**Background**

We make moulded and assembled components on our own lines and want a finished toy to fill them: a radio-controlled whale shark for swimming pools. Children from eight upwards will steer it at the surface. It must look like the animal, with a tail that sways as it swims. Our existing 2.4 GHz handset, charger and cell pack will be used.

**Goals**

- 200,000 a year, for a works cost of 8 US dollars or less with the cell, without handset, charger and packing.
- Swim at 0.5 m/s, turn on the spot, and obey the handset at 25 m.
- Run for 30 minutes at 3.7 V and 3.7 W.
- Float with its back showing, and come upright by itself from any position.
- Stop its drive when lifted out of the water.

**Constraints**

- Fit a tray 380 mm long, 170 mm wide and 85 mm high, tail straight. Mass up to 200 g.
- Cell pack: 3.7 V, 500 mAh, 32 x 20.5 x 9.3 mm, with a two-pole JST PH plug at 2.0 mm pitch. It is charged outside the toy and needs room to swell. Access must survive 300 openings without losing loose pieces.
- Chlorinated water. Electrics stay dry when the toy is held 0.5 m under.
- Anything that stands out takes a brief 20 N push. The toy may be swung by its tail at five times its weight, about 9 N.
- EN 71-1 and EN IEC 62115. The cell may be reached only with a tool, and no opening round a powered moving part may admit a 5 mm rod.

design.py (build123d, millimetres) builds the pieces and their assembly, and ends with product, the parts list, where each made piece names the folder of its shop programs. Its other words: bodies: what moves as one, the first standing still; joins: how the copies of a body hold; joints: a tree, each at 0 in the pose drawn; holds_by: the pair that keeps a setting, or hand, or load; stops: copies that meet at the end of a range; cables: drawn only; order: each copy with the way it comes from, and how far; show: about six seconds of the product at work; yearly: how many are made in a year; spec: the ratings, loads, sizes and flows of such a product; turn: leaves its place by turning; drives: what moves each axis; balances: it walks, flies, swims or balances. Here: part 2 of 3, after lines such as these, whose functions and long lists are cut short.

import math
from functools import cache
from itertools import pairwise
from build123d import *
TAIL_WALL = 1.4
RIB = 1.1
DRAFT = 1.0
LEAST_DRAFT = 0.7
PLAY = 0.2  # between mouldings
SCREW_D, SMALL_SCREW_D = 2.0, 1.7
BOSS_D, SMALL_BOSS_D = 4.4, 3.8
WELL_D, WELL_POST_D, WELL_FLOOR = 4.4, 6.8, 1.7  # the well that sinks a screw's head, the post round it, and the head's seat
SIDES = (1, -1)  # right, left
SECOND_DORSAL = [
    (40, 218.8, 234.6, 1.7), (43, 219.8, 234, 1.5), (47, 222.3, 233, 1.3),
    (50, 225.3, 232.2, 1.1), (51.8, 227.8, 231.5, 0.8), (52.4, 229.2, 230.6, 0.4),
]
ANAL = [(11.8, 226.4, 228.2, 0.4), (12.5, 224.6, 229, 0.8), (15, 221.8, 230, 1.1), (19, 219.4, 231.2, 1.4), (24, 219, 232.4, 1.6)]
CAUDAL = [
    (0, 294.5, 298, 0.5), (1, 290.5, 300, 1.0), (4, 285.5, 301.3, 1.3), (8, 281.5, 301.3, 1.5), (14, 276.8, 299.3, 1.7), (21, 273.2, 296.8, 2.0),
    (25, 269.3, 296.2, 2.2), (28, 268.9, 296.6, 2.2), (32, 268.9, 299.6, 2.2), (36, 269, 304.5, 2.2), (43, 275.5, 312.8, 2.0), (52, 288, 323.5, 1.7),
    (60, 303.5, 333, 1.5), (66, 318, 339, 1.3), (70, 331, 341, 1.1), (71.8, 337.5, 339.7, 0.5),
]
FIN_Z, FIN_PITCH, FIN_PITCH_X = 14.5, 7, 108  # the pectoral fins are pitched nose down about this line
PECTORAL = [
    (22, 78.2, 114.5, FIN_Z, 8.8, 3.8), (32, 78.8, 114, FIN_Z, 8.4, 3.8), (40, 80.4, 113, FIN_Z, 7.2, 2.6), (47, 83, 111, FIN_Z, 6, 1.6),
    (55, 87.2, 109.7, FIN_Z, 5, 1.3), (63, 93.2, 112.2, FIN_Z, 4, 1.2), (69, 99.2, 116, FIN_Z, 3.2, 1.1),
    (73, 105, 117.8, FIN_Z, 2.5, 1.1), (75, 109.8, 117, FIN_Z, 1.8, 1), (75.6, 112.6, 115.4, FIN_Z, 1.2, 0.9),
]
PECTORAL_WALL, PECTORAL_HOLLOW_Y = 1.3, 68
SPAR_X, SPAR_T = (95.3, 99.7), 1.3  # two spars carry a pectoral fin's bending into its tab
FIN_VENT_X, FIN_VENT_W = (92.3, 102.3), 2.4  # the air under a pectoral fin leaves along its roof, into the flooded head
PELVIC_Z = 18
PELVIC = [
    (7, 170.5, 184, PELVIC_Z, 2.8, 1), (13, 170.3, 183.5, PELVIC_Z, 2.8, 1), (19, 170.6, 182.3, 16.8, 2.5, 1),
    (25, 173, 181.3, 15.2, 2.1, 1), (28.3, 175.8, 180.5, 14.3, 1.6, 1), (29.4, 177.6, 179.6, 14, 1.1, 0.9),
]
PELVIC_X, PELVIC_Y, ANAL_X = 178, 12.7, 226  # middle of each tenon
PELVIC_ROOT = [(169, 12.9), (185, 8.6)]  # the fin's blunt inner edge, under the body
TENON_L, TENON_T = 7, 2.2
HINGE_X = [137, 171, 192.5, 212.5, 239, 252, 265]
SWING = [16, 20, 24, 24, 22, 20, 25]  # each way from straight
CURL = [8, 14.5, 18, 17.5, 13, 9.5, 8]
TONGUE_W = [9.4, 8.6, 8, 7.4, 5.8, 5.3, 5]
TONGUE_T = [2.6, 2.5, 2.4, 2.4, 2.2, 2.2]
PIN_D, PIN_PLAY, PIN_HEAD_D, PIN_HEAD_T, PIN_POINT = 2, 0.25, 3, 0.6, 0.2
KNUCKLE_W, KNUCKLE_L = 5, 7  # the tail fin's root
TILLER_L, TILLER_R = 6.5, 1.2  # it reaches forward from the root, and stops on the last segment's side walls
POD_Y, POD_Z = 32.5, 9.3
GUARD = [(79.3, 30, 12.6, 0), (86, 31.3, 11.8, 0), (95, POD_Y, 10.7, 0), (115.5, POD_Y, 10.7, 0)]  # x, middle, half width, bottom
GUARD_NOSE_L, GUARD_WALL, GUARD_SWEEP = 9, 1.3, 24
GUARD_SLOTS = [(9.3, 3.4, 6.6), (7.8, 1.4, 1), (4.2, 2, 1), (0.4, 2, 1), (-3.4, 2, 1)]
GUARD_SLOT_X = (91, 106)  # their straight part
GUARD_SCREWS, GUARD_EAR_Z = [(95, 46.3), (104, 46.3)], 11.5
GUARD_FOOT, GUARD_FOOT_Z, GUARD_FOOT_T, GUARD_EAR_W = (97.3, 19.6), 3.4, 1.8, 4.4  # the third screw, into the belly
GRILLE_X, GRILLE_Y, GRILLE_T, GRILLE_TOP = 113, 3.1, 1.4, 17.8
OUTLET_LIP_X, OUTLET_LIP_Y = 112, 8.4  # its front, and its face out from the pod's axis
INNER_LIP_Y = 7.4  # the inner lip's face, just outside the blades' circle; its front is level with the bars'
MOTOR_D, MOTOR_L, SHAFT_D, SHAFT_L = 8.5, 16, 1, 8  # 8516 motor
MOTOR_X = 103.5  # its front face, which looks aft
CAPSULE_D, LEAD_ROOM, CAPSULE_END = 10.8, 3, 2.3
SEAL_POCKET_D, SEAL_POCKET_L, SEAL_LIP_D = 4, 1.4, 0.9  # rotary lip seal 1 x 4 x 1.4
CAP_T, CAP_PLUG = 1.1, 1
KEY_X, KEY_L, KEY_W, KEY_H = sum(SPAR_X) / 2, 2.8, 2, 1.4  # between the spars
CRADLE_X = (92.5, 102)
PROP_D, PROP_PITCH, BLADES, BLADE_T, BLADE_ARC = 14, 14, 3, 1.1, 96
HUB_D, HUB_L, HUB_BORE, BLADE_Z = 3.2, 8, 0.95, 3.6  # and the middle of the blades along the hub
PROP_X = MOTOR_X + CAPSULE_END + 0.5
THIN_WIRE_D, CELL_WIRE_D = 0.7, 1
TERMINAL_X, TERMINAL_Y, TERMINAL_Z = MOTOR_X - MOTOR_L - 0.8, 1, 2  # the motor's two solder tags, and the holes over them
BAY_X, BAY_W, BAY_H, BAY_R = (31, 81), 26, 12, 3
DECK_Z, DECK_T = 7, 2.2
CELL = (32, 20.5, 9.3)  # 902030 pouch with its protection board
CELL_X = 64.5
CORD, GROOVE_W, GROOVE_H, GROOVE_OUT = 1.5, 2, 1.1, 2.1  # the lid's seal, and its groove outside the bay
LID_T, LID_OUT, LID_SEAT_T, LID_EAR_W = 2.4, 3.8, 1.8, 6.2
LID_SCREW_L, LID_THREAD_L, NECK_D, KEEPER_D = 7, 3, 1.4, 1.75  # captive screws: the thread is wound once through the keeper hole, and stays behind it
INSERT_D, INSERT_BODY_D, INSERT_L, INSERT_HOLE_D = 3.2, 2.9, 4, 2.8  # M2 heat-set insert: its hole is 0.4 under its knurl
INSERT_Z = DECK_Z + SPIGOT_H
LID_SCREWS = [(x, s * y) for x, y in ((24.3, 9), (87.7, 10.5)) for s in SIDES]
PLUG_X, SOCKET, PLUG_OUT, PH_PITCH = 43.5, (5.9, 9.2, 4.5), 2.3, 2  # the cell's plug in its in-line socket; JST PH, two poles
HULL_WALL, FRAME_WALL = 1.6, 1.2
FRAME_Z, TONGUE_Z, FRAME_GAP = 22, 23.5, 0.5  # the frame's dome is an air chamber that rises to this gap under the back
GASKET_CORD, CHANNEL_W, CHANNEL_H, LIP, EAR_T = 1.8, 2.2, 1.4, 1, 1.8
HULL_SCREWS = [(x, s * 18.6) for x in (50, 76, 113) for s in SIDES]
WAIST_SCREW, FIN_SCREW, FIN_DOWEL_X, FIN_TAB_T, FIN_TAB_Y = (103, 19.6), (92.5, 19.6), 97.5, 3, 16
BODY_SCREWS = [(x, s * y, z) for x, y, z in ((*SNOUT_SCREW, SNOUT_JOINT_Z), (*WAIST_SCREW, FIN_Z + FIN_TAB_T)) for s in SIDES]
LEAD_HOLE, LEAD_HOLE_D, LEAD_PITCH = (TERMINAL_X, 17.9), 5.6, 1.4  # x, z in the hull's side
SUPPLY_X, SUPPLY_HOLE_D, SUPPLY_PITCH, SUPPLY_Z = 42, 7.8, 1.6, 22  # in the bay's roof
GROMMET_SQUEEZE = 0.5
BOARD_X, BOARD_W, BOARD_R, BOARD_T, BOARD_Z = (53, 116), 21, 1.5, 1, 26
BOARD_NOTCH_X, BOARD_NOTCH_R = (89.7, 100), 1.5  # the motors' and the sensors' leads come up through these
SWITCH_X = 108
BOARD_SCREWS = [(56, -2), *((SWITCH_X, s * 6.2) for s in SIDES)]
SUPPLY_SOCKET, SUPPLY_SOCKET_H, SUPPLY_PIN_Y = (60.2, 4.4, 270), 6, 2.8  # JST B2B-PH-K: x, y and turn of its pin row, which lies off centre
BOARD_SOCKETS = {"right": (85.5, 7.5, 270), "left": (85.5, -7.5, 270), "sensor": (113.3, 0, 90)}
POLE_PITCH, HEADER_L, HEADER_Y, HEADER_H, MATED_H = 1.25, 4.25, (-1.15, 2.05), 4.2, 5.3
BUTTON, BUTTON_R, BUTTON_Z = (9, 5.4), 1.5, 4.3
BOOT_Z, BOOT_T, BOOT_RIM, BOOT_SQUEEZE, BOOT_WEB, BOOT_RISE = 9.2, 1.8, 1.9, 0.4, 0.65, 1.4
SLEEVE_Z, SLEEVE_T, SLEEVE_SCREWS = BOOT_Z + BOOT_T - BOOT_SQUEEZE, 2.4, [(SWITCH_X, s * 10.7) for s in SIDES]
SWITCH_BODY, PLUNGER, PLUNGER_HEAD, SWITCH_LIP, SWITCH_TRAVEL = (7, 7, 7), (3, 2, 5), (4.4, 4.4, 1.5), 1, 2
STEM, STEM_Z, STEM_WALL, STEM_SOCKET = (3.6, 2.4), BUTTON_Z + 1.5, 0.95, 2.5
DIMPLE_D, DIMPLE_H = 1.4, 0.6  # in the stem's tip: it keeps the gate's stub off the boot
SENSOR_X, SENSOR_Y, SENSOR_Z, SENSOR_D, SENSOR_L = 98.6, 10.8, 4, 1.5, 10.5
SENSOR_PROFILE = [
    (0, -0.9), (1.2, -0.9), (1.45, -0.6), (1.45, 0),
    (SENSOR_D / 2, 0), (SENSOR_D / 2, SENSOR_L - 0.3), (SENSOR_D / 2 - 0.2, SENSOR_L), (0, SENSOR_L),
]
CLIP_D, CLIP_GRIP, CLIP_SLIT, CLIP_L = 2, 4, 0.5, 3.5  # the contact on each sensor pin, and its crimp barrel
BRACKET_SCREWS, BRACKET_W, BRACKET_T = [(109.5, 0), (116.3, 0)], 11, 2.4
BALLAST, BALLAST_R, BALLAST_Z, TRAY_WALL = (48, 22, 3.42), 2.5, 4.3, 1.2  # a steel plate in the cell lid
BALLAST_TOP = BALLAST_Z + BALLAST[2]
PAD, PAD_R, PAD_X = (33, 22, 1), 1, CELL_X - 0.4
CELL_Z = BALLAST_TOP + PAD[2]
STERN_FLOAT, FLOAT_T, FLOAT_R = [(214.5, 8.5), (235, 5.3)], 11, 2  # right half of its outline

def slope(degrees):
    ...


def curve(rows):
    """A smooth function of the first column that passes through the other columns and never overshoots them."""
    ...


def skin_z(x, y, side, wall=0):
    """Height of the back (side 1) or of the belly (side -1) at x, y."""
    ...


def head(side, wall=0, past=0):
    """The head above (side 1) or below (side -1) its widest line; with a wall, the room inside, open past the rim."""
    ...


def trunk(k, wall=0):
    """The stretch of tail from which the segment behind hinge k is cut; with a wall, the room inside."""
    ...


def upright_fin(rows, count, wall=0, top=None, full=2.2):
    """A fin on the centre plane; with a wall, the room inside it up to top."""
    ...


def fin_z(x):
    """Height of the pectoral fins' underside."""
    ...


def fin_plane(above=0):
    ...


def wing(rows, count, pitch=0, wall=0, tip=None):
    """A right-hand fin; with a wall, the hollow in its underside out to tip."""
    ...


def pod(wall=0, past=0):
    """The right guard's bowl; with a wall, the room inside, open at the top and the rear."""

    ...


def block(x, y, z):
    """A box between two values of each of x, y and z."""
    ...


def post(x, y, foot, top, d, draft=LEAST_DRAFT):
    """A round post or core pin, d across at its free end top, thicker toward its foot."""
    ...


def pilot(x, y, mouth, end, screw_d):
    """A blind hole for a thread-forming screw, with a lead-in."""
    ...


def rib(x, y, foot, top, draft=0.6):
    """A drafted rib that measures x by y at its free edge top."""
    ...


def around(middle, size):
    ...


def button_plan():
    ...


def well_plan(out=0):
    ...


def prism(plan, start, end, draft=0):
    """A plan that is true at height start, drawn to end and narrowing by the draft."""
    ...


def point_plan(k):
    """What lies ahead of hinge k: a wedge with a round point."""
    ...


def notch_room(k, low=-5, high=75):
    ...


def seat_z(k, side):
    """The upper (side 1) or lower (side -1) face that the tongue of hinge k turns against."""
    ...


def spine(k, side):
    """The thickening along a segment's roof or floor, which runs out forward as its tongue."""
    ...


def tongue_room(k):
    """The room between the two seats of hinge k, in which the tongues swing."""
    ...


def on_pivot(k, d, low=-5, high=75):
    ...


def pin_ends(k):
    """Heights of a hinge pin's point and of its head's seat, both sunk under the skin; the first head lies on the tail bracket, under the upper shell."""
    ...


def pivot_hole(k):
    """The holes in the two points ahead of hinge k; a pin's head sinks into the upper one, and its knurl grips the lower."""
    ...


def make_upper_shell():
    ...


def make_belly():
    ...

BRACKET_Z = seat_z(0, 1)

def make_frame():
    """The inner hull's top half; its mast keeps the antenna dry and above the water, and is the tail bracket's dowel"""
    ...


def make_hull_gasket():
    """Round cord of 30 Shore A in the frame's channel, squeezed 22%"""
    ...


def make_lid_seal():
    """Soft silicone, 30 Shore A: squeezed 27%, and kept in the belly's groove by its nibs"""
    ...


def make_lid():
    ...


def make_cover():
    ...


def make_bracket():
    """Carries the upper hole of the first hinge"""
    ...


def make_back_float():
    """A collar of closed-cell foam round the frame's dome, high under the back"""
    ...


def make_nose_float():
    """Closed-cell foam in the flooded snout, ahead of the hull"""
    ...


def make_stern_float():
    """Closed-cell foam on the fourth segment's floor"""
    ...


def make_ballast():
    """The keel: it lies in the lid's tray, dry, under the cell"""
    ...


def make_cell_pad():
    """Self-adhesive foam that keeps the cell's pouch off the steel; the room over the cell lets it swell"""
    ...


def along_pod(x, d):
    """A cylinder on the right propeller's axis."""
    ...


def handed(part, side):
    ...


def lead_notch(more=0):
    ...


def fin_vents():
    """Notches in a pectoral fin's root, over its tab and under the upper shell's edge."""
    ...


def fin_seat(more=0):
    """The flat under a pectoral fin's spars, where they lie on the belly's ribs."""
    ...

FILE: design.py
def pectoral_fin(side):
    root, wall, rim = PECTORAL[0][0], PECTORAL_WALL, POD_Y + GUARD[-1][2]
    leaning = lambda y: Plane((0, y, FIN_Z), z_dir=(0, 1, -slope(DRAFT)))
    with BuildPart() as room:
        add(wing(PECTORAL, 12, FIN_PITCH, wall, PECTORAL_HOLLOW_Y))
        split(bisect_by=leaning(root + wall + 0.2))
        # the rib that the guard closes on, with its air gap, the guard's bosses, and the spars, which are the motor's saddle and keyway
        add(rib((70, 120), (rim - GUARD_WALL, rim), 25, 9) - rib(around(FIN_VENT_X[0], FIN_VENT_W), around(rim, 5), 8, 26), mode=Mode.SUBTRACT)
        add([post(x, y, 25, 9, SMALL_BOSS_D - 0.2) for x, y in GUARD_SCREWS], mode=Mode.SUBTRACT)
        add([rib(around(x, SPAR_T), (root, rim - 0.5), 25, 9) for x in SPAR_X], mode=Mode.SUBTRACT)
        add([rib(SPAR_X, around(y, RIB), 25, 9) for y in around(POD_Y, KEY_W + RIB + 0.3)], mode=Mode.SUBTRACT)
    with BuildPart() as fin:
        add(wing(PECTORAL, 22, FIN_PITCH))
        split(bisect_by=leaning(root + 0.1))
        add(room.part, mode=Mode.SUBTRACT)
        add([post(x, y, fin_z(x) + 1, GUARD_EAR_Z, SMALL_BOSS_D) for x, y in GUARD_SCREWS])
        add([post(*WAIST_SCREW, 9, FIN_Z, WELL_POST_D + 2 * PLAY), fin_seat()], mode=Mode.SUBTRACT)
        with BuildSketch(Plane.XY.offset(FIN_Z)):
            with Locations(((FIN_SCREW[0] + WAIST_SCREW[0]) / 2, (FIN_TAB_Y + root + 0.8) / 2)):
                RectangleRounded(WAIST_SCREW[0] - FIN_SCREW[0] + 6, root + 0.8 - FIN_TAB_Y, 1)
            with Locations(FIN_SCREW, WAIST_SCREW):
                Circle(SCREW_D / 2 + 0.1, mode=Mode.SUBTRACT)
            with Locations((FIN_DOWEL_X, FIN_SCREW[1])):
                Circle(0.9, mode=Mode.SUBTRACT)
        extrude(amount=FIN_TAB_T)
        # the spars run on over the tab
        add([rib(around(x, SPAR_T), (FIN_TAB_Y + 0.3, root + 0.6), FIN_Z + 1, FRAME_Z - 0.8) for x in SPAR_X])
        # the duct's arch, the seat of the motor capsule, the notch for its leads, and the vents
        add([along_pod((PROP_X, 120), PROP_D + 2), along_pod((TERMINAL_X, PROP_X), CAPSULE_D)], mode=Mode.SUBTRACT)
        add([lead_notch(), *fin_vents()], mode=Mode.SUBTRACT)
        add([pilot(x, y, GUARD_EAR_Z, GUARD_EAR_Z + 5.4, SMALL_SCREW_D) for x, y in GUARD_SCREWS], mode=Mode.SUBTRACT)
    return handed(fin.part, side)


def make_right_pectoral_fin():
    return pectoral_fin(1)


def make_left_pectoral_fin():
    return pectoral_fin(-1)


def guard_slot(out, width, top):
    """An intake slot; the outer ones curl round the pod's nose."""
    start, end = GUARD_SLOT_X
    with BuildPart() as slot:
        with BuildSketch(Plane.XY.offset(-1)):
            with BuildLine(mode=Mode.PRIVATE) as path:
                Line((end, POD_Y + out), (start, POD_Y + out))
                if out > 1:
                    JernArc((start, POD_Y + out), (-1, 0), out + 0.7, 80)
            SlotArc(path.wire(), width)
        extrude(amount=FIN_Z + 5)
        split(bisect_by=fin_plane(-top), keep=Keep.BOTTOM)
    return slot.part


def ahead_of_outlet(part):
    """Trims a guard at its drafted outlet, whose outer side follows the fin's trailing edge."""
    with BuildPart() as trimmed:
        add(part)
        for sweep_angle in (0, GUARD_SWEEP):
            split(bisect_by=Plane((GUARD[-1][0] - 0.05, POD_Y + GRILLE_Y + 1, FIN_Z + 1), z_dir=(1, slope(sweep_angle), -slope(DRAFT))), keep=Keep.BOTTOM)
    return trimmed.part


def guard(side):
    rim, rear, (foot_x, foot_y) = POD_Y + GUARD[-1][2], GUARD[-1][0], GUARD_FOOT
    with BuildPart() as ribs:
        add([rib(around(x, RIB), around(POD_Y, 7), -1, POD_Z - 3) for x in CRADLE_X])
        add(along_pod((TERMINAL_X, PROP_X), CAPSULE_D), mode=Mode.SUBTRACT)
        # bars across the outlet; their tops lean on the fin's trailing edge
        for y in around(POD_Y, 2 * GRILLE_Y):
            trail = curve(PECTORAL)(y - GRILLE_T / 2)[1] + 0.05
            add(rib((GRILLE_X, rear + 3), around(y, GRILLE_T), -1, GRILLE_TOP) - rib((GRILLE_X - 1, trail), around(y, 3), 20, GRILLE_TOP - 1.6))
        # lips on the outer and inner walls keep the openings beside the bars under 5 mm
        add([rib((OUTLET_LIP_X, rear), (POD_Y + OUTLET_LIP_Y, rim), -1, FIN_Z),
             rib((GRILLE_X, rear), (POD_Y - GUARD[-1][2], POD_Y - INNER_LIP_Y), -1, FIN_Z)])
        add(pod(GUARD_WALL / 2, 4), mode=Mode.INTERSECT)
    with BuildPart() as foot:
        # reaches in under the belly, so that the guard is held on both sides and props the fin
        with BuildSketch(Plane.XY.offset(GUARD_FOOT_Z)):
            with Locations((foot_x, (foot_y - GUARD_EAR_W / 2 + POD_Y - 5) / 2)):
                RectangleRounded(GUARD_EAR_W, POD_Y - 5 - foot_y + GUARD_EAR_W / 2, 0.5)
            with Locations(GUARD_FOOT):
                Circle(SMALL_SCREW_D / 2 + 0.1, mode=Mode.SUBTRACT)
        extrude(amount=-GUARD_FOOT_T)
        add(rib(around(foot_x, GUARD_EAR_W + 0.1), (foot_y + 3, POD_Y - 5.5), 9, GUARD_FOOT_Z - 0.5))
        add(pod(GUARD_WALL / 2, 4), mode=Mode.SUBTRACT)
    with BuildPart() as bowl:
        add([pod(), foot.part])
        add([pod(GUARD_WALL), *(guard_slot(*slot) for slot in GUARD_SLOTS)], mode=Mode.SUBTRACT)
        add(ribs.part)
        # the belly's flank trims the bowl and its inner lip
        add(head(-1, -PLAY, 30), mode=Mode.SUBTRACT)
        with BuildSketch(Plane.XY.offset(GUARD_EAR_Z)):
            with Locations(*[(x, (rim - 1.2 + y + GUARD_EAR_W / 2) / 2) for x, y in GUARD_SCREWS]):
                RectangleRounded(GUARD_EAR_W, GUARD_SCREWS[0][1] + GUARD_EAR_W / 2 - rim + 1.2, 0.5)
            with Locations(*GUARD_SCREWS):
                Circle(SMALL_SCREW_D / 2 + 0.1, mode=Mode.SUBTRACT)
        extrude(amount=-1.2)
    return handed(ahead_of_outlet(bowl.part), side)


def make_right_guard():
    return guard(1)


def make_left_guard():
    return guard(-1)


CAPSULE_MOUTH = -MOTOR_L - LEAD_ROOM  # the drive's pieces have their origin on the motor's front face, X aft


def turned(*profile):
    """A body of revolution about X from points (x, radius)."""
    with BuildPart() as solid:
        with BuildSketch():
            Polygon(*profile, align=None)
        revolve(axis=Axis.X)
    return solid.part


def capsule_bore(more=0):
    """Lead-in, drafted bore, motor seat, the seal's pocket with its own lead-in, and the shaft hole."""
    r, pocket = MOTOR_D / 2 + 0.03 + more, SEAL_POCKET_D / 2
    return turned((CAPSULE_MOUTH, 0), (CAPSULE_MOUTH, r + 0.4), (CAPSULE_MOUTH + 0.3, r + 0.17), (-3, r), (0, r),
                  (0, pocket + 0.25), (0.4, pocket), (SEAL_POCKET_L, pocket), (SEAL_POCKET_L, 0.95), (CAPSULE_END, 0.65), (CAPSULE_END, 0))


def make_capsule():
    """Keeps the motor dry; its two lead holes are potted with epoxy"""
    r = CAPSULE_D / 2
    with BuildPart() as capsule:
        add(turned((CAPSULE_MOUTH, 0), (CAPSULE_MOUTH, r), (0.4, r), (1.2, r - 0.8), (CAPSULE_END, SEAL_POCKET_D / 2 + 0.6), (CAPSULE_END, 0)))
        add(block(around(KEY_X - MOTOR_X, KEY_L), around(0, KEY_W), (r - 0.5, r + KEY_H)))
        add(capsule_bore(), mode=Mode.SUBTRACT)
        add([post(TERMINAL_X - MOTOR_X, s * TERMINAL_Y, r + 1, 0, 0.95) for s in SIDES], mode=Mode.SUBTRACT)
    return capsule.part


def make_motor_cap():
    """Cemented into the capsule's mouth; two prongs hold the motor home"""
    r = MOTOR_D / 2 + 0.15
    with BuildPart() as cap:
        add(turned((CAPSULE_MOUTH - CAP_T, 0), (CAPSULE_MOUTH - CAP_T, CAPSULE_D / 2 - 0.6), (CAPSULE_MOUTH - 0.5, CAPSULE_D / 2),
                   (CAPSULE_MOUTH, CAPSULE_D / 2), (CAPSULE_MOUTH, r),
                   (CAPSULE_MOUTH + CAP_PLUG - 0.3, r), (CAPSULE_MOUTH + CAP_PLUG, r - 0.3), (CAPSULE_MOUTH + CAP_PLUG, 0)))
        with BuildSketch(Plane.YZ.offset(CAPSULE_MOUTH + CAP_PLUG)):
            with Locations(*[(s * 3, 0) for s in SIDES]):
                Circle(0.8)
        extrude(amount=LEAD_ROOM - CAP_PLUG, taper=2)
    return cap.part


def make_motor():
    with BuildPart() as motor:
        add(turned((-MOTOR_L, 0), (-MOTOR_L, MOTOR_D / 2), (-0.3, MOTOR_D / 2), (0, MOTOR_D / 2 - 0.3),
                   (0, SHAFT_D / 2 + 0.02), (1 - MOTOR_L, SHAFT_D / 2 + 0.02), (1 - MOTOR_L, 0)))
        add([block((TERMINAL_X - MOTOR_X - 0.5, -MOTOR_L), around(s * TERMINAL_Y, 0.8), (TERMINAL_Z - 0.3, TERMINAL_Z)) for s in SIDES])
    return motor.part


def make_motor_shaft():
    """Plain and polished, its end chamfered, so that it passes the seal's lip unharmed."""
    return turned((1.05 - MOTOR_L, 0), (1.05 - MOTOR_L, SHAFT_D / 2), (SHAFT_L - 0.3, SHAFT_D / 2), (SHAFT_L, SHAFT_D / 2 - 0.15), (SHAFT_L, 0))


def make_shaft_seal():
    """Drawn free. The thin lip points at the water and presses with about 0.3 N; the hollow round it is packed with grease."""
    out, lip, back = SEAL_POCKET_D / 2 + 0.1, SEAL_LIP_D / 2, SEAL_POCKET_L
    return turned((0, lip + 0.5), (0, out), (back - 0.2, out), (back, out - 0.2), (back, out - 0.6), (0.5, out - 0.7),
                  (0.5, lip + 0.6), (back - 0.2, lip + 0.25), (back - 0.2, lip), (back - 0.4, lip))


PROP_BORE_L = MOTOR_X + SHAFT_L - PROP_X


def screw_sector(arc, radius, height):
    """A sector wound along the propeller's pitch, its middle on +X at the blades' height."""
    twist = 360 * height / PROP_PITCH
    corner = lambda r, a: Vector(r, 0, BLADE_Z - height / 2).rotate(Axis.Z, a - twist / 2)
    rims = [Edge.make_three_point_arc(*(corner(r, a) for a in (-arc / 2, 0, arc / 2))) for r in (1.1, radius)]
    face = Face(Wire([*rims, *(Edge.make_line(corner(1.1, a), corner(radius, a)) for a in (-arc / 2, arc / 2))]))
    return Solid.extrude_linear_with_rotation(face, (0, 0, 0), (0, 0, height), twist)


def propeller(side):
    """Axis along Z, bore at the bottom."""
    tip, half = PROP_D / 2, BLADE_ARC / 2
    edge = lambda r, a: Vector(r, 0).rotate(Axis.Z, a)
    with BuildPart() as blade:
        with BuildSketch() as outline:
            with BuildLine():
                Polyline(edge(tip, half), edge(1.3, half), edge(1.3, -half), edge(tip, -half))
                ThreePointArc(edge(tip, -half), edge(tip, 0), edge(tip, half))
            make_face()
            fillet(outline.vertices().group_by(Axis.X)[-1], 2.2)
        extrude(amount=HUB_L)
        add(screw_sector(360 * BLADE_T / PROP_PITCH, tip + 1, 6), mode=Mode.INTERSECT)
    with BuildPart() as prop:
        with BuildSketch(Plane.XZ):
            # the bore is 0.05 tight on the shaft, and carries 9 mN m after creep; its end is the stop
            r, bore = HUB_D / 2, HUB_BORE / 2
            Polygon((bore + 0.3, 0), (r - 0.1, 0), (r, BLADE_Z - 1.2), (r, BLADE_Z + 1.2), (r - 0.1, HUB_L - 0.7), (r - 0.7, HUB_L),
                    (0, HUB_L), (0, PROP_BORE_L), (bore, PROP_BORE_L), (bore, 0.3), align=None)
        revolve(axis=Axis.Z)
        with PolarLocations(0, BLADES):
            add(blade.part)
    return handed(prop.part, side)


def make_right_propeller():
    return propeller(1)


def make_left_propeller():
    return propeller(-1)


# ---- Tail; each piece has its origin on its own hinge
def on_hinge(part, k):
    with BuildPart() as piece:
        with Locations((-HINGE_X[k], 0, 0)):
            add(part)
    return piece.part


def pelvic_tenon(side, play=0, foot=PELVIC_Z + 0.5):
    return rib(around(PELVIC_X, TENON_L + 2 * play), around(side * PELVIC_Y, TENON_T + 2 * play), foot, PELVIC_Z + 5.6 + 10 * play)


def anal_tenon(play=0):
    z = skin_z(ANAL_X, 0, -1)
    return block(around(ANAL_X, TENON_L + 2 * play), around(0, TENON_T + 2 * play), (z - 1, z + 2.2 + 40 * play))


def tiller_stops():
    """Two flats in the last segment's side walls, which the tail fin's tiller meets at full swing."""
    swing = math.radians(SWING[-1])
    x, y = HINGE_X[-1] - TILLER_L * math.cos(swing), TILLER_L * math.sin(swing) + TILLER_R
    return [Plane((x, s * y, 0), x_dir=(1, -s * slope(LEAST_DRAFT), 0), z_dir=(0, 0, 1)) * block((-40, 20), (0, s * 10), (0, 60)) for s in SIDES]


def segment(k):
    """The hollow segment between hinges k and k + 1."""
    x, b = HINGE_X[k], TONGUE_W[k] / 2
    with BuildPart() as notch:
        add(notch_room(k))
        # the two tongues stay, and reach forward under the points of the piece ahead
        for side in SIDES:
            with BuildSketch(Plane.XY.offset(seat_z(k, side) - side * PLAY)):
                with Locations((x + 8, 0)):
                    SlotCenterToCenter(16, 2 * b - 0.3)
            extrude(amount=-side * (TONGUE_T[k] + 0.5), mode=Mode.SUBTRACT)
    with BuildPart() as tube:
        add(trunk(k))
        if k == 3:
            add(upright_fin(SECOND_DORSAL, 12))
        add(trunk(k, TAIL_WALL) - [*(spine(k, side) for side in SIDES), *(tiller_stops() if k == 5 else [])], mode=Mode.SUBTRACT)
        add(prism(point_plan(k + 1), -5, 75), mode=Mode.INTERSECT)
        add(notch.part, mode=Mode.SUBTRACT)
        add([tongue_room(k + 1), pivot_hole(k + 1), on_pivot(k, PIN_D + PIN_PLAY)], mode=Mode.SUBTRACT)
        if k == 1:
            add([pelvic_tenon(side, 0.05, 10) for side in SIDES], mode=Mode.SUBTRACT)
        if k == 3:
            add(anal_tenon(0.05), mode=Mode.SUBTRACT)
    return on_hinge(tube.part, k)


def make_segment_1():
    return segment(0)


def make_segment_2():
    return segment(1)


def make_segment_3():
    return segment(2)


def make_segment_4():
    return segment(3)


def make_segment_5():
    return segment(4)


def make_segment_6():
    return segment(5)


def pelvic_fin(side):
    with BuildPart() as fin:
        add(wing(PELVIC, 14))
        add(trunk(1, -0.05), mode=Mode.SUBTRACT)
        with BuildSketch():
            Polygon(*[(x, 0) for x, _ in PELVIC_ROOT], *PELVIC_ROOT[::-1], align=None)
        extrude(amount=30, mode=Mode.SUBTRACT)
        add(pelvic_tenon(1))
    return handed(on_hinge(fin.part, 1), side)


def make_right_pelvic_fin():
    return pelvic_fin(1)


def make_left_pelvic_fin():
    return pelvic_fin(-1)


def make_anal_fin():
    with BuildPart() as fin:
        add(upright_fin(ANAL, 12))
        with BuildSketch(Plane.XZ):
            Polygon(*[(x, skin_z(x, 0, -1) - 0.05) for x in (217, ANAL_X, 234)], (234, 30), (217, 30), align=None)
        extrude(amount=5, both=True, mode=Mode.SUBTRACT)
        add(anal_tenon())
    return on_hinge(fin.part, 3)


def make_tail_fin():
    k = 6
    low, high = seat_z(k, -1) + PLAY, seat_z(k, 1) - PLAY
    with BuildPart() as fin:
        add(upright_fin(CAUDAL, 36, full=2.6))
        with BuildSketch(Plane.XY.offset(low)):
            with Locations((HINGE_X[k], 0)):
                Circle(KNUCKLE_W / 2)
                flank = [(0, KNUCKLE_W / 2), (KNUCKLE_L / 2, KNUCKLE_W / 2), (KNUCKLE_L, KNUCKLE_W / 3)]
                Polygon(*[(x, -y) for x, y in flank], *flank[::-1], align=None)
        extrude(amount=high - low)
        # the tiller swings between the last segment's spines
        floor, roof = (seat_z(k - 1, side) - side * (TONGUE_T[k - 1] + 0.7) for side in (-1, 1))
        with BuildSketch(Plane.XY.offset(floor)):
            with Locations((HINGE_X[k] - TILLER_L, 0)):
                Circle(TILLER_R)
                flank = [(0, TILLER_R), *((TILLER_L - x, KNUCKLE_W / 2 - 0.1) for x in (KNUCKLE_W / 2, 0))]
                Polygon(*[(x, -y) for x, y in flank], *flank[::-1], align=None)
        extrude(amount=roof - floor)
        add(on_pivot(k, PIN_D + PIN_PLAY), mode=Mode.SUBTRACT)
    return on_hinge(fin.part, k)


def pin_profile(k):
    """Half section of the pin of hinge k: radius, and height above the head's seat."""
    point, seat = pin_ends(k)
    r, head_r, end = PIN_D / 2, PIN_HEAD_D / 2, round(point - seat, 1)
    return [(0, end), (r - PIN_POINT, end), (r, end + PIN_POINT), (r, 0),
            (head_r, 0), (head_r, PIN_HEAD_T - PIN_POINT), (head_r - PIN_POINT, PIN_HEAD_T), (0, PIN_HEAD_T)]


def hinge_pin(k):
    """Knurled at its point"""
    with BuildPart() as pin:
        with BuildSketch(Plane.XZ):
            Polygon(*pin_profile(k), align=None)
        revolve(axis=Axis.Z)
    return pin.part


def make_hinge_pin_1():
    return hinge_pin(0)


def make_hinge_pin_2():
    return hinge_pin(1)


def make_hinge_pin_3():
    return hinge_pin(2)


def make_hinge_pin_4():
    return hinge_pin(3)


def make_hinge_pin_5():
    return hinge_pin(4)


def make_hinge_pin_6():
    return hinge_pin(5)


def make_hinge_pin_7():
    return hinge_pin(6)


# ---- Electrics
def make_board():
    """The receiver, bare; its origin is over the main switch"""
    with BuildPart() as board:
        with BuildSketch():
            with Locations((sum(BOARD_X) / 2 - SWITCH_X, 0)):
                RectangleRounded(BOARD_X[1] - BOARD_X[0], BOARD_W, BOARD_R)
            with Locations(*[(x - SWITCH_X, y) for x, y in BOARD_SCREWS]):
                Circle(SMALL_SCREW_D / 2 + 0.1, mode=Mode.SUBTRACT)
            with Locations(*[(x - SWITCH_X, s * BOARD_W / 2) for x in BOARD_NOTCH_X for s in SIDES]):
                Circle(BOARD_NOTCH_R, mode=Mode.SUBTRACT)
        extrude(amount=BOARD_T)
    return board.part


def make_switch():
    """Hangs under the board, plunger down; its six solder pins aren't drawn"""
    with BuildPart() as switch:
        Box(*SWITCH_BODY, align=(Align.CENTER, Align.CENTER, Align.MAX))
        with Locations((0, 0, SWITCH_LIP - SWITCH_BODY[2])):
            Box(PLUNGER_HEAD[0] + 0.1, PLUNGER_HEAD[1] + 0.1, PLUNGER_HEAD[2] + SWITCH_TRAVEL, align=(Align.CENTER, Align.CENTER, Align.MIN), mode=Mode.SUBTRACT)
            Box(PLUNGER[0] + 0.1, PLUNGER[1] + 0.1, SWITCH_LIP, align=(Align.CENTER, Align.CENTER, Align.MAX), mode=Mode.SUBTRACT)
    return switch.part


def make_plunger():
    """The switch's moving part: one push through the boot latches it in, the next lets it out."""
    with BuildPart() as plunger:
        with Locations((0, 0, SWITCH_LIP - SWITCH_BODY[2])):
            Box(*PLUNGER_HEAD, align=(Align.CENTER, Align.CENTER, Align.MIN))
            Box(PLUNGER[0], PLUNGER[1], PLUNGER[2] + SWITCH_LIP, align=(Align.CENTER, Align.CENTER, Align.MAX))
    return plunger.part


def make_stem():
    """Lengthens the switch's plunger down to the boot, which keeps it on"""
    floor = BOARD_Z - SWITCH_BODY[2] - PLUNGER[2]
    with BuildPart() as stem:
        add(rib(around(SWITCH_X, STEM[0]), around(0, STEM[1]), floor - 1, STEM_Z))
        add(rib(around(SWITCH_X, PLUNGER[0] + 2 * STEM_WALL), around(0, PLUNGER[1] + 2 * STEM_WALL), floor + STEM_SOCKET, floor - 1.5))
        add(block(around(SWITCH_X, PLUNGER[0] - 0.02), around(0, PLUNGER[1] - 0.02), (floor, floor + STEM_SOCKET)), mode=Mode.SUBTRACT)
        add(post(SWITCH_X, 0, STEM_Z, STEM_Z + DIMPLE_H, DIMPLE_D, DRAFT), mode=Mode.SUBTRACT)
    return stem.part


def boot_cone(up=0):
    """The cone from the button out to the boot's flange, raised by up."""
    with BuildPart() as cone:
        with BuildSketch(Plane.XY.offset(BOOT_Z - BOOT_RISE + up)):
            add(button_plan())
        with BuildSketch(Plane.XY.offset(BOOT_Z + up)):
            add(well_plan(-PLAY))
        loft(ruled=True)
        add(prism(well_plan(-PLAY), BOOT_Z + up, BOOT_Z + BOOT_T))
    return cone.part


def make_boot():
    """The button hangs on a thin conical web of 30 Shore A, which folds through the switch's stroke with about 2 N"""
    with BuildPart() as boot:
        add(prism(button_plan(), BOOT_Z - BOOT_RISE, BUTTON_Z, 2))
        fillet(boot.edges().group_by(Axis.Z)[0], 0.8)
        add([boot_cone(), prism(well_plan(BOOT_RIM), BOOT_Z, BOOT_Z + BOOT_T)])
        add([boot_cone(BOOT_WEB), rib(around(SWITCH_X, STEM[0] + 0.1), around(0, STEM[1] + 0.1), BOOT_Z, STEM_Z, 1)], mode=Mode.SUBTRACT)
    return boot.part


def make_sleeve():
    """Its foot is screwed down solid on the belly and squeezes the boot's flange; it guides the stem, and its two posts carry the board"""
    guide, top = [size + 2 * STEM_WALL + 0.5 for size in PLUNGER[:2]], BOARD_Z - SWITCH_BODY[2] - 0.3
    with BuildPart() as sleeve:
        with BuildSketch(Plane.XY.offset(SLEEVE_Z)):
            add(well_plan(BOOT_RIM + PLAY + 0.8))
            with Locations((SWITCH_X, 0)):
                SlotCenterToCenter(2 * SLEEVE_SCREWS[0][1], SMALL_BOSS_D, rotation=90)
            with Locations(*SLEEVE_SCREWS):
                Circle(SMALL_SCREW_D / 2 + 0.1, mode=Mode.SUBTRACT)
        extrude(amount=SLEEVE_T)
        add(rib(around(SWITCH_X, guide[0] + 2.4), around(0, guide[1] + 2.4), SLEEVE_Z + 1, top))
        add(rib(around(SWITCH_X, 2), around(0, 2 * BOARD_SCREWS[1][1]), SLEEVE_Z + 1, top - 0.5))
        add([post(x, y, SLEEVE_Z + 1, BOARD_Z, SMALL_BOSS_D, 0.6) for x, y in BOARD_SCREWS[1:]])
        add(rib(around(SWITCH_X, guide[0]), around(0, guide[1]), SLEEVE_Z, top), mode=Mode.SUBTRACT)
        add([pilot(x, y, BOARD_Z, BOARD_Z - 9, SMALL_SCREW_D) for x, y in BOARD_SCREWS[1:]], mode=Mode.SUBTRACT)
    return sleeve.part


def make_sensor_pin():
    """Water contact; the head's underside is at Z = 0 and the knurled shank points up"""
    with BuildPart() as pin:
        with BuildSketch(Plane.XZ):
            Polygon(*SENSOR_PROFILE, align=None)
        revolve(axis=Axis.Z)
    return pin.part


def make_sensor_clip():
    """Crimped on its lead; its two spring jaws are pushed onto the pin, whose tip is at Z = 0, so no heat reaches the hull"""
    with BuildPart() as clip:
        with BuildSketch(Plane.XZ):
            r, bore = CLIP_D / 2, SENSOR_D / 2 - 0.02
            Polygon((0, 0), (bore, 0), (bore, 0.3 - CLIP_GRIP), (bore + 0.15, -CLIP_GRIP), (r, -CLIP_GRIP), (r, 0.5),
                    (THIN_WIRE_D, 1), (THIN_WIRE_D, CLIP_L), (0, CLIP_L), align=None)
        revolve(axis=Axis.Z)
        add(block(around(0, CLIP_SLIT), around(0, CLIP_D), (-CLIP_GRIP, 0)), mode=Mode.SUBTRACT)
    return clip.part


def make_cell():
    with BuildPart() as cell:
        Box(*CELL, align=(Align.CENTER, Align.CENTER, Align.MIN))
        fillet(cell.edges().filter_by(Axis.X), 2)
    return cell.part

def ph_socket(long):
    """A socket for a JST PH plug, lying on Z = 0, its mouth at Y = 0."""
    wide, _, high = SOCKET
    with BuildPart() as socket:
        add(block(around(0, wide), (-long, 0), (0, high)))
        add([block(around(0, wide - 1), (-4.5, 0), (0.5, high - 0.5)), block(around(0, 1.2), (-4.5, 0), (1, high))], mode=Mode.SUBTRACT)
    return socket.part


def make_socket():
    """It hangs on a pigtail, and lifts out of the bay with the cell."""
    return ph_socket(SOCKET[1])


def make_supply_socket():
    """Its two solder pins aren't drawn"""
    return ph_socket(SUPPLY_SOCKET_H)


def make_plug():
    """JST PH housing with its key, as it sits in the socket."""
    wide, _, high = SOCKET
    with BuildPart() as plug:
        add(block(around(0, wide - 0.98), (-4.5, 0), (0.49, high - 0.49)))
        add([block(around(0, 1), (-4, 0), (1, high)), block(around(0, wide - 0.2), (0, PLUG_OUT), (0.05, high))])
    return plug.part


def header_pocket(more=0):
    """The room for a PicoBlade plug and its key."""
    body = block(around(0, HEADER_L - 1 + more), (HEADER_Y[0] + 0.4 - more / 2, HEADER_Y[1] - 0.5 + more / 2), (1.2, HEADER_H))
    return body + block(around(0, 1), (0, HEADER_Y[1]), (1.2, HEADER_H))


def make_board_socket():
    """Its origin is between its two solder pins, which aren't drawn"""
    with BuildPart() as socket:
        add(block(around(0, HEADER_L), HEADER_Y, (0, HEADER_H)))
        add(header_pocket(), mode=Mode.SUBTRACT)
    return socket.part


def make_lead_plug():
    with BuildPart() as plug:
        add([header_pocket(0.02), block(around(0, HEADER_L), HEADER_Y, (HEADER_H, MATED_H))])
    return plug.part


def grommet(hole_d, length, pitch, wire_d):
    """Moulded on its two leads, with a flange at Z = 0 and a tapered nose; drawn free."""
    r = (hole_d + GROMMET_SQUEEZE) / 2
    with BuildPart() as seal:
        with BuildSketch(Plane.XZ):
            Polygon((0, -length), (r - 0.4, -length), (r, 0.6 - length), (r, 0), (r + 0.6, 0), (r + 0.6, 0.8), (0, 0.8), align=None)
        revolve(axis=Axis.Z)
        with Locations(*[(x, 0) for x in around(0, pitch)]):
            Hole(wire_d / 2 + 0.03)
    return seal.part


def make_lead_seal():
    return grommet(LEAD_HOLE_D, 2.4, LEAD_PITCH, THIN_WIRE_D)


def make_supply_seal():
    """Its flange lies inside the hull, so that a pull on the pigtail seats it."""
    return grommet(SUPPLY_HOLE_D, SUPPLY_Z - DECK_Z - BAY_H, SUPPLY_PITCH, CELL_WIRE_D)


def pan_screw(d, length, head_d, head_h, tip_d, tip_l):
    """Pan head, cross recess."""
    with BuildPart() as screw:
        with BuildSketch(Plane.XZ):
            Polygon((0, -length), (tip_d / 2, -length), (d / 2, tip_l - length), (d / 2, 0),
                    (head_d / 2, 0), (head_d / 2, 0.5 * head_h), (0.6 * d, head_h), (0, head_h), align=None)
        revolve(axis=Axis.Z)
        with BuildSketch(Plane.XY.offset(head_h)):
            Rectangle(1.05 * d, 0.25 * d)
            Rectangle(0.25 * d, 1.05 * d)
        extrude(amount=-0.5 * head_h, mode=Mode.SUBTRACT)
    return screw.part


def tapping_screw(d, length):
    return pan_screw(d, length, 1.9 * d, 0.83 * d, 0.2 * d, 0.8 * d)


def make_lid_screw():
    """Captive M2 screw with an ISO 7045 head; its shank is necked between head and thread."""
    with BuildPart() as screw:
        add(pan_screw(SCREW_D, LID_SCREW_L, 4, 1.6, 1.5, 0.25))
        with BuildSketch():
            Circle(SCREW_D)
            Circle(NECK_D / 2, mode=Mode.SUBTRACT)
        extrude(amount=LID_THREAD_L - LID_SCREW_L, mode=Mode.SUBTRACT)
    return screw.part


def make_insert():
    """The lid comes off at every charge, so its screws run in brass. The knurl, which melts into the hole's wall, isn't drawn"""
    with BuildPart() as insert:
        Cylinder(INSERT_BODY_D / 2, INSERT_L, align=(Align.CENTER, Align.CENTER, Align.MAX))
        Hole(SCREW_D / 2)
    return insert.part


# ---- Places
HEAD = Rot(0, 0, 90)
LINKS = [HEAD * Pos(HINGE_X[0], 0, 0) * Rot(0, 0, CURL[0])]
for k in range(1, len(HINGE_X)):
    LINKS.append(LINKS[-1] * Pos(HINGE_X[k] - HINGE_X[k - 1], 0, 0) * Rot(0, 0, CURL[k]))
DRIVES = [HEAD * Pos(MOTOR_X, s * POD_Y, POD_Z) for s in SIDES]
AFT, UPWARD = Rot(0, 90, 0), Rot(180, 0, 0)
SUPPLY_PLACE = Pos(*SUPPLY_SOCKET[:2], BOARD_Z + BOARD_T + SUPPLY_SOCKET_H) * Rot(0, 0, SUPPLY_SOCKET[2] + 180) * Pos(0, SUPPLY_PIN_Y, 0) * Rot(90, 0, 0)
SOCKET_PLACES = {name: Pos(x, y, BOARD_Z + BOARD_T) * Rot(0, 0, turn) for name, (x, y, turn) in BOARD_SOCKETS.items()}
PLUG_Y = (SOCKET[1] - PLUG_OUT) / 2
STERN_FLOAT_Z = seat_z(3, -1) + PLAY + TONGUE_T[3] + slope(LEAST_DRAFT) * ((STERN_FLOAT[0][0] + STERN_FLOAT[1][0]) / 2 - HINGE_X[3])

if __name__ == "__main__":
    screw, long_screw, small_screw = tapping_screw(SCREW_D, 8), tapping_screw(SCREW_D, 10), tapping_screw(SMALL_SCREW_D, 6)
    capsule, motor_cap, motor, motor_shaft, shaft_seal = make_capsule(), make_motor_cap(), make_motor(), make_motor_shaft(), make_shaft_seal()
    sensor_pin, lead_seal, lid_screw, insert = make_sensor_pin(), make_lead_seal(), make_lid_screw(), make_insert()
    sensor_clip, board_socket, lead_plug = make_sensor_clip(), make_board_socket(), make_lead_plug()
    assembly = Compound(children=[
        HEAD * make_belly(),  # Belly-1
        HEAD * make_upper_shell(),  # Upper shell-1
        HEAD * make_frame(),  # Hull frame-1
        HEAD * Pos(0, 0, TONGUE_Z + CHANNEL_H / 2) * make_hull_gasket(),  # Hull gasket-1
        HEAD * make_lid(),  # Cell lid-1
        HEAD * Pos(0, 0, DECK_Z + GROOVE_H / 2) * make_lid_seal(),  # Lid seal-1
        HEAD * make_cover(),  # Belly cover-1
        HEAD * make_bracket(),  # Tail bracket-1
        HEAD * make_back_float(),  # Back float-1
        HEAD * make_nose_float(),  # Nose float-1
        LINKS[3] * Pos(-HINGE_X[3], 0, STERN_FLOAT_Z) * make_stern_float(),  # Stern float-1
        HEAD * Pos(0, 0, BALLAST_Z) * make_ballast(),  # Ballast-1
        HEAD * Pos(PAD_X, 0, BALLAST_TOP) * make_cell_pad(),  # Cell pad-1
        HEAD * make_right_pectoral_fin(),  # Right pectoral fin-1
        HEAD * make_left_pectoral_fin(),  # Left pectoral fin-1
        HEAD * make_right_guard(),  # Right guard-1
        HEAD * make_left_guard(),  # Left guard-1
        *[place * capsule for place in DRIVES],  # Motor capsule
        *[place * motor_cap for place in DRIVES],  # Motor cap
        *[place * motor for place in DRIVES],  # Motor
        *[place * motor_shaft for place in DRIVES],  # Motor shaft
        *[place * shaft_seal for place in DRIVES],  # Shaft seal
        DRIVES[0] * Pos(PROP_X - MOTOR_X, 0, 0) * AFT * make_right_propeller(),  # Right propeller-1
        DRIVES[1] * Pos(PROP_X - MOTOR_X, 0, 0) * AFT * make_left_propeller(),  # Left propeller-1
        LINKS[0] * make_segment_1(),  # Segment 1-1
        LINKS[1] * make_segment_2(),  # Segment 2-1
        LINKS[2] * make_segment_3(),  # Segment 3-1
        LINKS[3] * make_segment_4(),  # Segment 4-1
        LINKS[4] * make_segment_5(),  # Segment 5-1
        LINKS[5] * make_segment_6(),  # Segment 6-1
        LINKS[6] * make_tail_fin(),  # Tail fin-1
        LINKS[0] * Pos(0, 0, pin_ends(0)[1]) * make_hinge_pin_1(),  # Hinge pin 1-1
        LINKS[1] * Pos(0, 0, pin_ends(1)[1]) * make_hinge_pin_2(),  # Hinge pin 2-1
        LINKS[2] * Pos(0, 0, pin_ends(2)[1]) * make_hinge_pin_3(),  # Hinge pin 3-1
        LINKS[3] * Pos(0, 0, pin_ends(3)[1]) * make_hinge_pin_4(),  # Hinge pin 4-1
        LINKS[4] * Pos(0, 0, pin_ends(4)[1]) * make_hinge_pin_5(),  # Hinge pin 5-1
        LINKS[5] * Pos(0, 0, pin_ends(5)[1]) * make_hinge_pin_6(),  # Hinge pin 6-1
        LINKS[6] * Pos(0, 0, pin_ends(6)[1]) * make_hinge_pin_7(),  # Hinge pin 7-1
        LINKS[1] * make_right_pelvic_fin(),  # Right pelvic fin-1
        LINKS[1] * make_left_pelvic_fin(),  # Left pelvic fin-1
        LINKS[3] * make_anal_fin(),  # Anal fin-1
        HEAD * Pos(SWITCH_X, 0, BOARD_Z) * make_board(),  # Receiver board-1
        HEAD * Pos(SWITCH_X, 0, BOARD_Z) * make_switch(),  # Main switch-1
        HEAD * Pos(SWITCH_X, 0, BOARD_Z) * make_plunger(),  # Switch plunger-1
        HEAD * make_stem(),  # Switch stem-1
        HEAD * make_boot(),  # Switch boot-1
        HEAD * make_sleeve(),  # Switch sleeve-1
        *[HEAD * Pos(SENSOR_X, s * SENSOR_Y, SENSOR_Z) * sensor_pin for s in SIDES],  # Sensor pin
        *[HEAD * Pos(SENSOR_X, s * SENSOR_Y, SENSOR_Z + SENSOR_L) * sensor_clip for s in SIDES],  # Sensor clip
        *[HEAD * place * board_socket for place in SOCKET_PLACES.values()],  # Board socket
        *[HEAD * place * lead_plug for place in SOCKET_PLACES.values()],  # Lead plug
        HEAD * SUPPLY_PLACE * make_supply_socket(),  # Supply socket-1
        HEAD * SUPPLY_PLACE * make_plug(),  # Supply plug-1
        HEAD * Pos(CELL_X, 0, CELL_Z) * make_cell(),  # Cell-1
        HEAD * Pos(PLUG_X, PLUG_Y, BALLAST_TOP) * make_socket(),  # Cell socket-1
        HEAD * Pos(PLUG_X, PLUG_Y, BALLAST_TOP) * make_plug(),  # Cell plug-1
        *[HEAD * Pos(LEAD_HOLE[0], s * (BAY_W / 2 + HULL_WALL), LEAD_HOLE[1]) * Rot(-s * 90, 0, 0) * lead_seal for s in SIDES],  # Lead seal
        HEAD * Pos(SUPPLY_X, 0, SUPPLY_Z) * make_supply_seal(),  # Supply seal-1
        *[HEAD * Pos(x, y, FRAME_Z + EAR_T) * screw for x, y in HULL_SCREWS],  # Hull screw
        *[HEAD * Pos(x, y, INSERT_Z) * UPWARD * insert for x, y in LID_SCREWS],  # Lid insert
        *[HEAD * Pos(x, y, DECK_Z - LID_SEAT_T) * UPWARD * lid_screw for x, y in LID_SCREWS],  # Lid screw
        *[HEAD * Pos(x, y, BRACKET_Z + BRACKET_T) * screw for x, y in BRACKET_SCREWS],  # Bracket screw
        *[HEAD * Pos(FIN_SCREW[0], s * FIN_SCREW[1], FIN_Z + FIN_TAB_T) * screw for s in SIDES],  # Fin screw
        *[HEAD * Pos(x, y, min(z, FIN_Z) - WELL_FLOOR) * UPWARD * long_screw for x, y, z in BODY_SCREWS],  # Body screw
        *[HEAD * Pos(x, y, BOARD_Z + BOARD_T) * small_screw for x, y in BOARD_SCREWS],  # Board screw
        *[HEAD * Pos(x, y, SLEEVE_Z + SLEEVE_T) * small_screw for x, y in SLEEVE_SCREWS],  # Sleeve screw
        *[HEAD * Pos(x, s * y, GUARD_EAR_Z - 1.2) * UPWARD * small_screw for s in SIDES for x, y in GUARD_SCREWS],  # Guard screw
        *[HEAD * Pos(GUARD_FOOT[0], s * GUARD_FOOT[1], GUARD_FOOT_Z - GUARD_FOOT_T) * UPWARD * small_screw for s in SIDES],  # Guard foot screw
    ])

TEAL, WHITE, DARK = "#16687c plastic", "#eef0f3 plastic", "#1d2a33 plastic"


def made(material, finish, *names):
    return {name: {"folder": name.lower().replace(" ", "_"), "material": material, "finish": finish} for name in names}


def world(x, y, z):
    """A place or direction on the head, in the product's frame."""
    return [-y, x, z]


def along(k, x, y):
    """A direction on the link behind hinge k, in the product's frame."""
    return list(Vector(*world(x, y, 0)).rotate(Axis.Z, sum(CURL[: k + 1])))


def numbered(name, count):
    return [f"{name}-{k + 1}" for k in range(count)]


SEGMENTS = [f"Segment {k + 1}" for k in range(6)]
TAIL = [*SEGMENTS, "Tail fin"]
PINS = [f"Hinge pin {k + 1}" for k in range(len(HINGE_X))]
CARRIED = {name: [pin] for name, pin in zip(SEGMENTS, PINS[1:])}
CARRIED["Segment 2"] += ["Right pelvic fin", "Left pelvic fin"]
CARRIED["Segment 4"] += ["Anal fin", "Stern float"]
HANDS = ("Right", "Left")
SOCKETS = ["Supply socket-1", *numbered("Board socket", len(BOARD_SOCKETS))]
PLUGS = ["Supply plug-1", *numbered("Lead plug", len(BOARD_SOCKETS))]
UP, DOWN, FORWARD, BACK = world(0, 0, 1), world(0, 0, -1), world(-1, 0, 0), world(1, 0, 0)


def put(copies, way, travel):
    return {"put": copies if isinstance(copies, list) else [copies], "from": way, "travel": travel}


def hang_on(copy, k):
    """The steps that join hinge k: in from behind, and its pin from above."""
    return [put(copy, along(k, 1, 0), 25), put(f"{PINS[k]}-1", UP, round(pin_ends(k)[1] - pin_ends(k)[0]) + 6)]


def lead(d, colour, *points):
    """A wire on the head through (place, direction)."""
    return {"d": d, "finish": f"{colour} plastic", "through": [["head", world(*at), world(*way)] for at, way in points]}


def pole(socket, side):
    """Where a lead enters its plug on the board, on the right (side 1) or left pole."""
    x, y, _ = BOARD_SOCKETS[socket]
    return x, y + side * POLE_PITCH / 2, BOARD_Z + BOARD_T + MATED_H


def motor_lead(side, out, colour):
    """From a motor tag up through the capsule, in over the belly's rim, through the grommet, up a notch of the board and over into its plug."""
    x, y, z = LEAD_HOLE[0] + out * LEAD_PITCH / 2, side * (POD_Y + out * TERMINAL_Y), LEAD_HOLE[1]
    up, inward, top, bend = (0, 0, 1), (0, -side, 0), POD_Z + CAPSULE_D / 2 - 0.4, 2.6
    notch, end = (BOARD_NOTCH_X[0] + out * 0.4, side * (BOARD_W / 2 - 0.7)), pole("right" if side > 0 else "left", -side * out)
    return lead(THIN_WIRE_D, colour, ((TERMINAL_X, y, POD_Z + TERMINAL_Z), up), ((TERMINAL_X, y, top), up), ((x, y - side * bend, top + bend), inward),
                ((x, side * (BAY_W / 2 + 4), z), inward), ((x, side * (BAY_W / 2 - 0.9), z), inward), ((x, side * (BAY_W / 2 - 0.9 - bend), z + bend), up),
                ((*notch, BOARD_Z), up), ((*notch, end[2]), up), *arched((*notch, end[2]), end))


def arched(start, end):
    """The crown and the foot of a half circle that rises from start and comes down on end."""
    span = Vector(end) - Vector(start)
    return (tuple(Vector(start) + span / 2 + Vector(0, 0, span.length / 2)), tuple(span.normalized())), (end, (0, 0, -1))


def sensor_lead(side):
    up, notch, end = (0, 0, 1), (BOARD_NOTCH_X[1], side * (BOARD_W / 2 - 0.7)), pole("sensor", side)
    return lead(THIN_WIRE_D, "yellow", ((SENSOR_X, side * SENSOR_Y, SENSOR_Z + SENSOR_L + CLIP_L), up),
                ((*notch, BOARD_Z - 1), up), ((*notch, end[2]), up), *arched((*notch, end[2]), end))


def socket_lead(side, colour):
    """The pigtail: one turn of 45 mm in the front of the bay, so that the socket lifts clear of the belly, then up through the grommet to its plug."""
    back, low, high, r = PLUG_Y - SOCKET[1], BALLAST_TOP + SOCKET[2] / 2, DECK_Z + BAY_H - 3.6, 3.9 + 0.6 * side
    x, riser = PLUG_X + side * PH_PITCH / 2, SUPPLY_X + side * SUPPLY_PITCH / 2
    end = (SUPPLY_SOCKET[0], SUPPLY_SOCKET[1] + side * PH_PITCH / 2, BOARD_Z + BOARD_T + SUPPLY_SOCKET_H + PLUG_OUT)
    front, up, crown = x - 2 * r, (0, 0, 1), (end[0] - 3.2, end[1], end[2] + 3.2)
    return lead(CELL_WIRE_D, colour, ((x, back, low), (0, -1, 0)), ((x - r, back - r, low), (-1, 0, 0)), ((front, back, low), (0, 1, 0)),
                ((front, -back, high), (0, 1, 0)), (((front + riser) / 2, (riser - front) / 2 - back, high), (1, 0, 0)), ((riser, -back, high), (0, -1, 0)),
                ((riser, 3.4, high), (0, -1, 0)), ((riser, 0, high + 3.4), up), ((riser, 0, SUPPLY_Z + 1), up), (crown, (1, 0, 0)), (end, (0, 0, -1)))


def cell_lead(side, colour):
    y, z, r = PLUG_Y + PLUG_OUT, BALLAST_TOP + SOCKET[2] / 2, 3.7 - 0.55 * side
    return lead(CELL_WIRE_D, colour, ((PLUG_X + side, y, z), (0, 1, 0)), ((PLUG_X + side + r, y + r, z), (1, 0, 0)), ((CELL_X - CELL[0] / 2, y + r, z), (1, 0, 0)))


def stroke(step, phase, turn=0):
    """A quarter beat of the swim: the propellers take turns to lead, and the water wags the free tail."""
    tail = {f"H{k + 1}": round(SWING[k] * (0.6 * math.sin(math.radians(phase - 30 * k)) + turn) - CURL[k], 1) for k in range(len(HINGE_X))}
    ahead = round(360 * math.sin(math.radians(phase)))
    return {"move": {"right propeller": ahead - 720 * step, "left propeller": ahead + 720 * step, **tail}, "seconds": 0.6, "steady": True}


MOTOR = "coreless DC motor 8516, 3.7 V, 0.5 A at 10000 rpm and 0.8 mN m, stall 1.5 A, plain 1 mm shaft"
SWITCH = "latching push switch 7 x 7 x 12, DPDT, 30 V 0.1 A"

product = {
    "name": "Radio-controlled whale shark",
    "yearly": 200000,
    "balances": True,
    "pieces": {
        **made("ABS", TEAL, "Upper shell", "Right pectoral fin", "Left pectoral fin", *TAIL),
        **made("ABS", WHITE, "Belly", "Belly cover", "Cell lid", "Hull frame"),
        **made("ABS", WHITE, "Right guard", "Left guard", "Right pelvic fin", "Left pelvic fin", "Anal fin"),
        **made("ABS", DARK, "Tail bracket", "Motor capsule", "Motor cap", "Switch sleeve", "Switch stem"),
        **made("PP", DARK, "Right propeller", "Left propeller"),
        **made("silicone", "light grey rubber", "Hull gasket", "Lid seal", "Switch boot"),
        **made("foam", "black foam", "Back float", "Nose float", "Stern float", "Cell pad"),
        **made("mild steel S235", "zinc steel", "Ballast"),
        **made("stainless steel 304", "stainless steel", "Sensor pin", *PINS),
        **made("FR4", "green", "Receiver board"),
        "Motor": {"bought": MOTOR, "material": "steel", "finish": "nickel", "grams": 4.2},
        "Motor shaft": {"bought": MOTOR, "material": "stainless steel", "finish": "stainless steel", "grams": 0.14},
        "Shaft seal": {"bought": "rotary lip seal 1 x 4 x 1.4", "material": "rubber NBR", "finish": "black rubber", "grams": 0.02},
        "Main switch": {"bought": SWITCH, "material": "PA6", "finish": "blue plastic", "grams": 0.55},
        "Switch plunger": {"bought": SWITCH, "material": "POM", "finish": WHITE, "grams": 0.08},
        "Cell": {"bought": "lithium polymer cell 902030, 3.7 V 500 mAh 10 C, with protection board",
                 "material": "aluminium laminate", "finish": "aluminium", "grams": 10.5},
        "Cell socket": {"bought": "in-line socket for JST PH, 2 poles, 2 A", "material": "PA6", "finish": WHITE, "grams": 0.2},
        **{f"{name} plug": {"bought": "JST PH plug PHR-2, 2 poles, 2 A", "material": "PA6", "finish": WHITE, "grams": 0.15} for name in ("Cell", "Supply")},
        "Supply socket": {"bought": "JST PH header B2B-PH-K, 2 poles, 2 A", "material": "PA6", "finish": WHITE, "grams": 0.12},
        "Board socket": {"bought": "Molex PicoBlade header 53047-0210, 2 poles, 1 A", "material": "PA6", "finish": WHITE, "grams": 0.06},
        "Lead plug": {"bought": "Molex PicoBlade plug 51021-0200, 2 poles, 1 A", "material": "PA6", "finish": WHITE, "grams": 0.05},
        "Sensor clip": {"bought": "crimp contact, slit spring clip for a 1.5 mm pin, tinned", "material": "phosphor bronze", "finish": "nickel", "grams": 0.07},
        "Lead seal": {"bought": "two-wire grommet 6.1 x 3.2, silicone, moulded on its leads", "material": "silicone", "finish": "black rubber", "grams": 0.11},
        "Supply seal": {"bought": "two-wire grommet 8.3 x 3.8, silicone, moulded on its leads", "material": "silicone", "finish": "black rubber", "grams": 0.24},
        **{f"{name} screw": {"bought": f"TAPPING {size}", "material": "stainless steel 304", "finish": "stainless steel"}
           for name, size in [("Hull", "2x8"), ("Bracket", "2x8"), ("Fin", "2x8"), ("Body", "2x10"),
                              ("Board", "1.7x6"), ("Sleeve", "1.7x6"), ("Guard", "1.7x6"), ("Guard foot", "1.7x6")]},
        "Lid screw": {"bought": "captive pan head screw M2 x 7, cross recess, 3 mm of thread", "material": "stainless steel 304",
                      "finish": "stainless steel", "grams": 0.24,
                      "threads": [{"male": True, "d": SCREW_D, "pitch": 0.4, "from": [0, 0, LID_THREAD_L - LID_SCREW_L], "to": [0, 0, -LID_SCREW_L]}]},
        "Lid insert": {"bought": "knurled heat-set insert M2 x 4, 3.2 over the knurl", "material": "brass", "finish": "brass", "grams": 0.15,
                       "threads": [{"male": False, "d": SCREW_D, "pitch": 0.4, "from": [0, 0, 0], "to": [0, 0, -INSERT_L]}]},
    },
    "bodies": {
        "head": ["Belly-1"],
        "plunger": ["Switch plunger-1", "Switch stem-1"],
        **{f"{hand.lower()} rotor": [f"Motor shaft-{k + 1}", f"{hand} propeller-1"] for k, hand in enumerate(HANDS)},
        **{name.lower(): [f"{piece}-1" for piece in [name, *CARRIED.get(name, [])]] for name in TAIL},
    },
    "joints": [
        *[{"name": f"{hand.lower()} propeller", "type": "hinge", "on": "head", "moves": f"{hand.lower()} rotor",
           "at": world(MOTOR_X, s * POD_Y, POD_Z), "axis": world(1, 0, 0)} for hand, s in zip(HANDS, SIDES)],
        *[{"name": f"H{k + 1}", "type": "hinge", "on": ["head", *TAIL][k].lower(), "moves": name.lower(), "at": list((LINKS[k] * Pos(0, 0, 30)).position),
           "axis": [0, 0, 1], "range": [-SWING[k] - CURL[k], SWING[k] - CURL[k]], "holds_by": "load"} for k, name in enumerate(TAIL)],
        {"name": "main switch", "type": "slide", "on": "head", "moves": "plunger", "at": world(SWITCH_X, 0, BOARD_Z - SWITCH_BODY[2]), "axis": UP,
         "range": [0, SWITCH_TRAVEL], "holds_by": ["Switch plunger-1", "Main switch-1"]},
    ],
    "stops": [
        *[{"joint": f"H{k + 1}", "at": s * SWING[k] - CURL[k], "between": [f"{name}-1", f"{['Belly', *TAIL][k]}-1"]} for k, name in enumerate(TAIL) for s in SIDES],
        *[{"joint": "main switch", "at": end, "between": ["Switch plunger-1", "Main switch-1"]} for end in (0, SWITCH_TRAVEL)],
    ],
    # The motor's ratings are estimates. The shaft seal takes under 0.1 mN m; through its guard each propeller gives about 0.2 N, for a speed of about 0.55 m/s.
    "drives": [{"joint": f"{hand.lower()} propeller", "by": [f"Motor-{k + 1}", f"Motor shaft-{k + 1}"], "rated": 0.0008, "peak": 0.0024, "speed": 60000}
               for k, hand in enumerate(HANDS)],
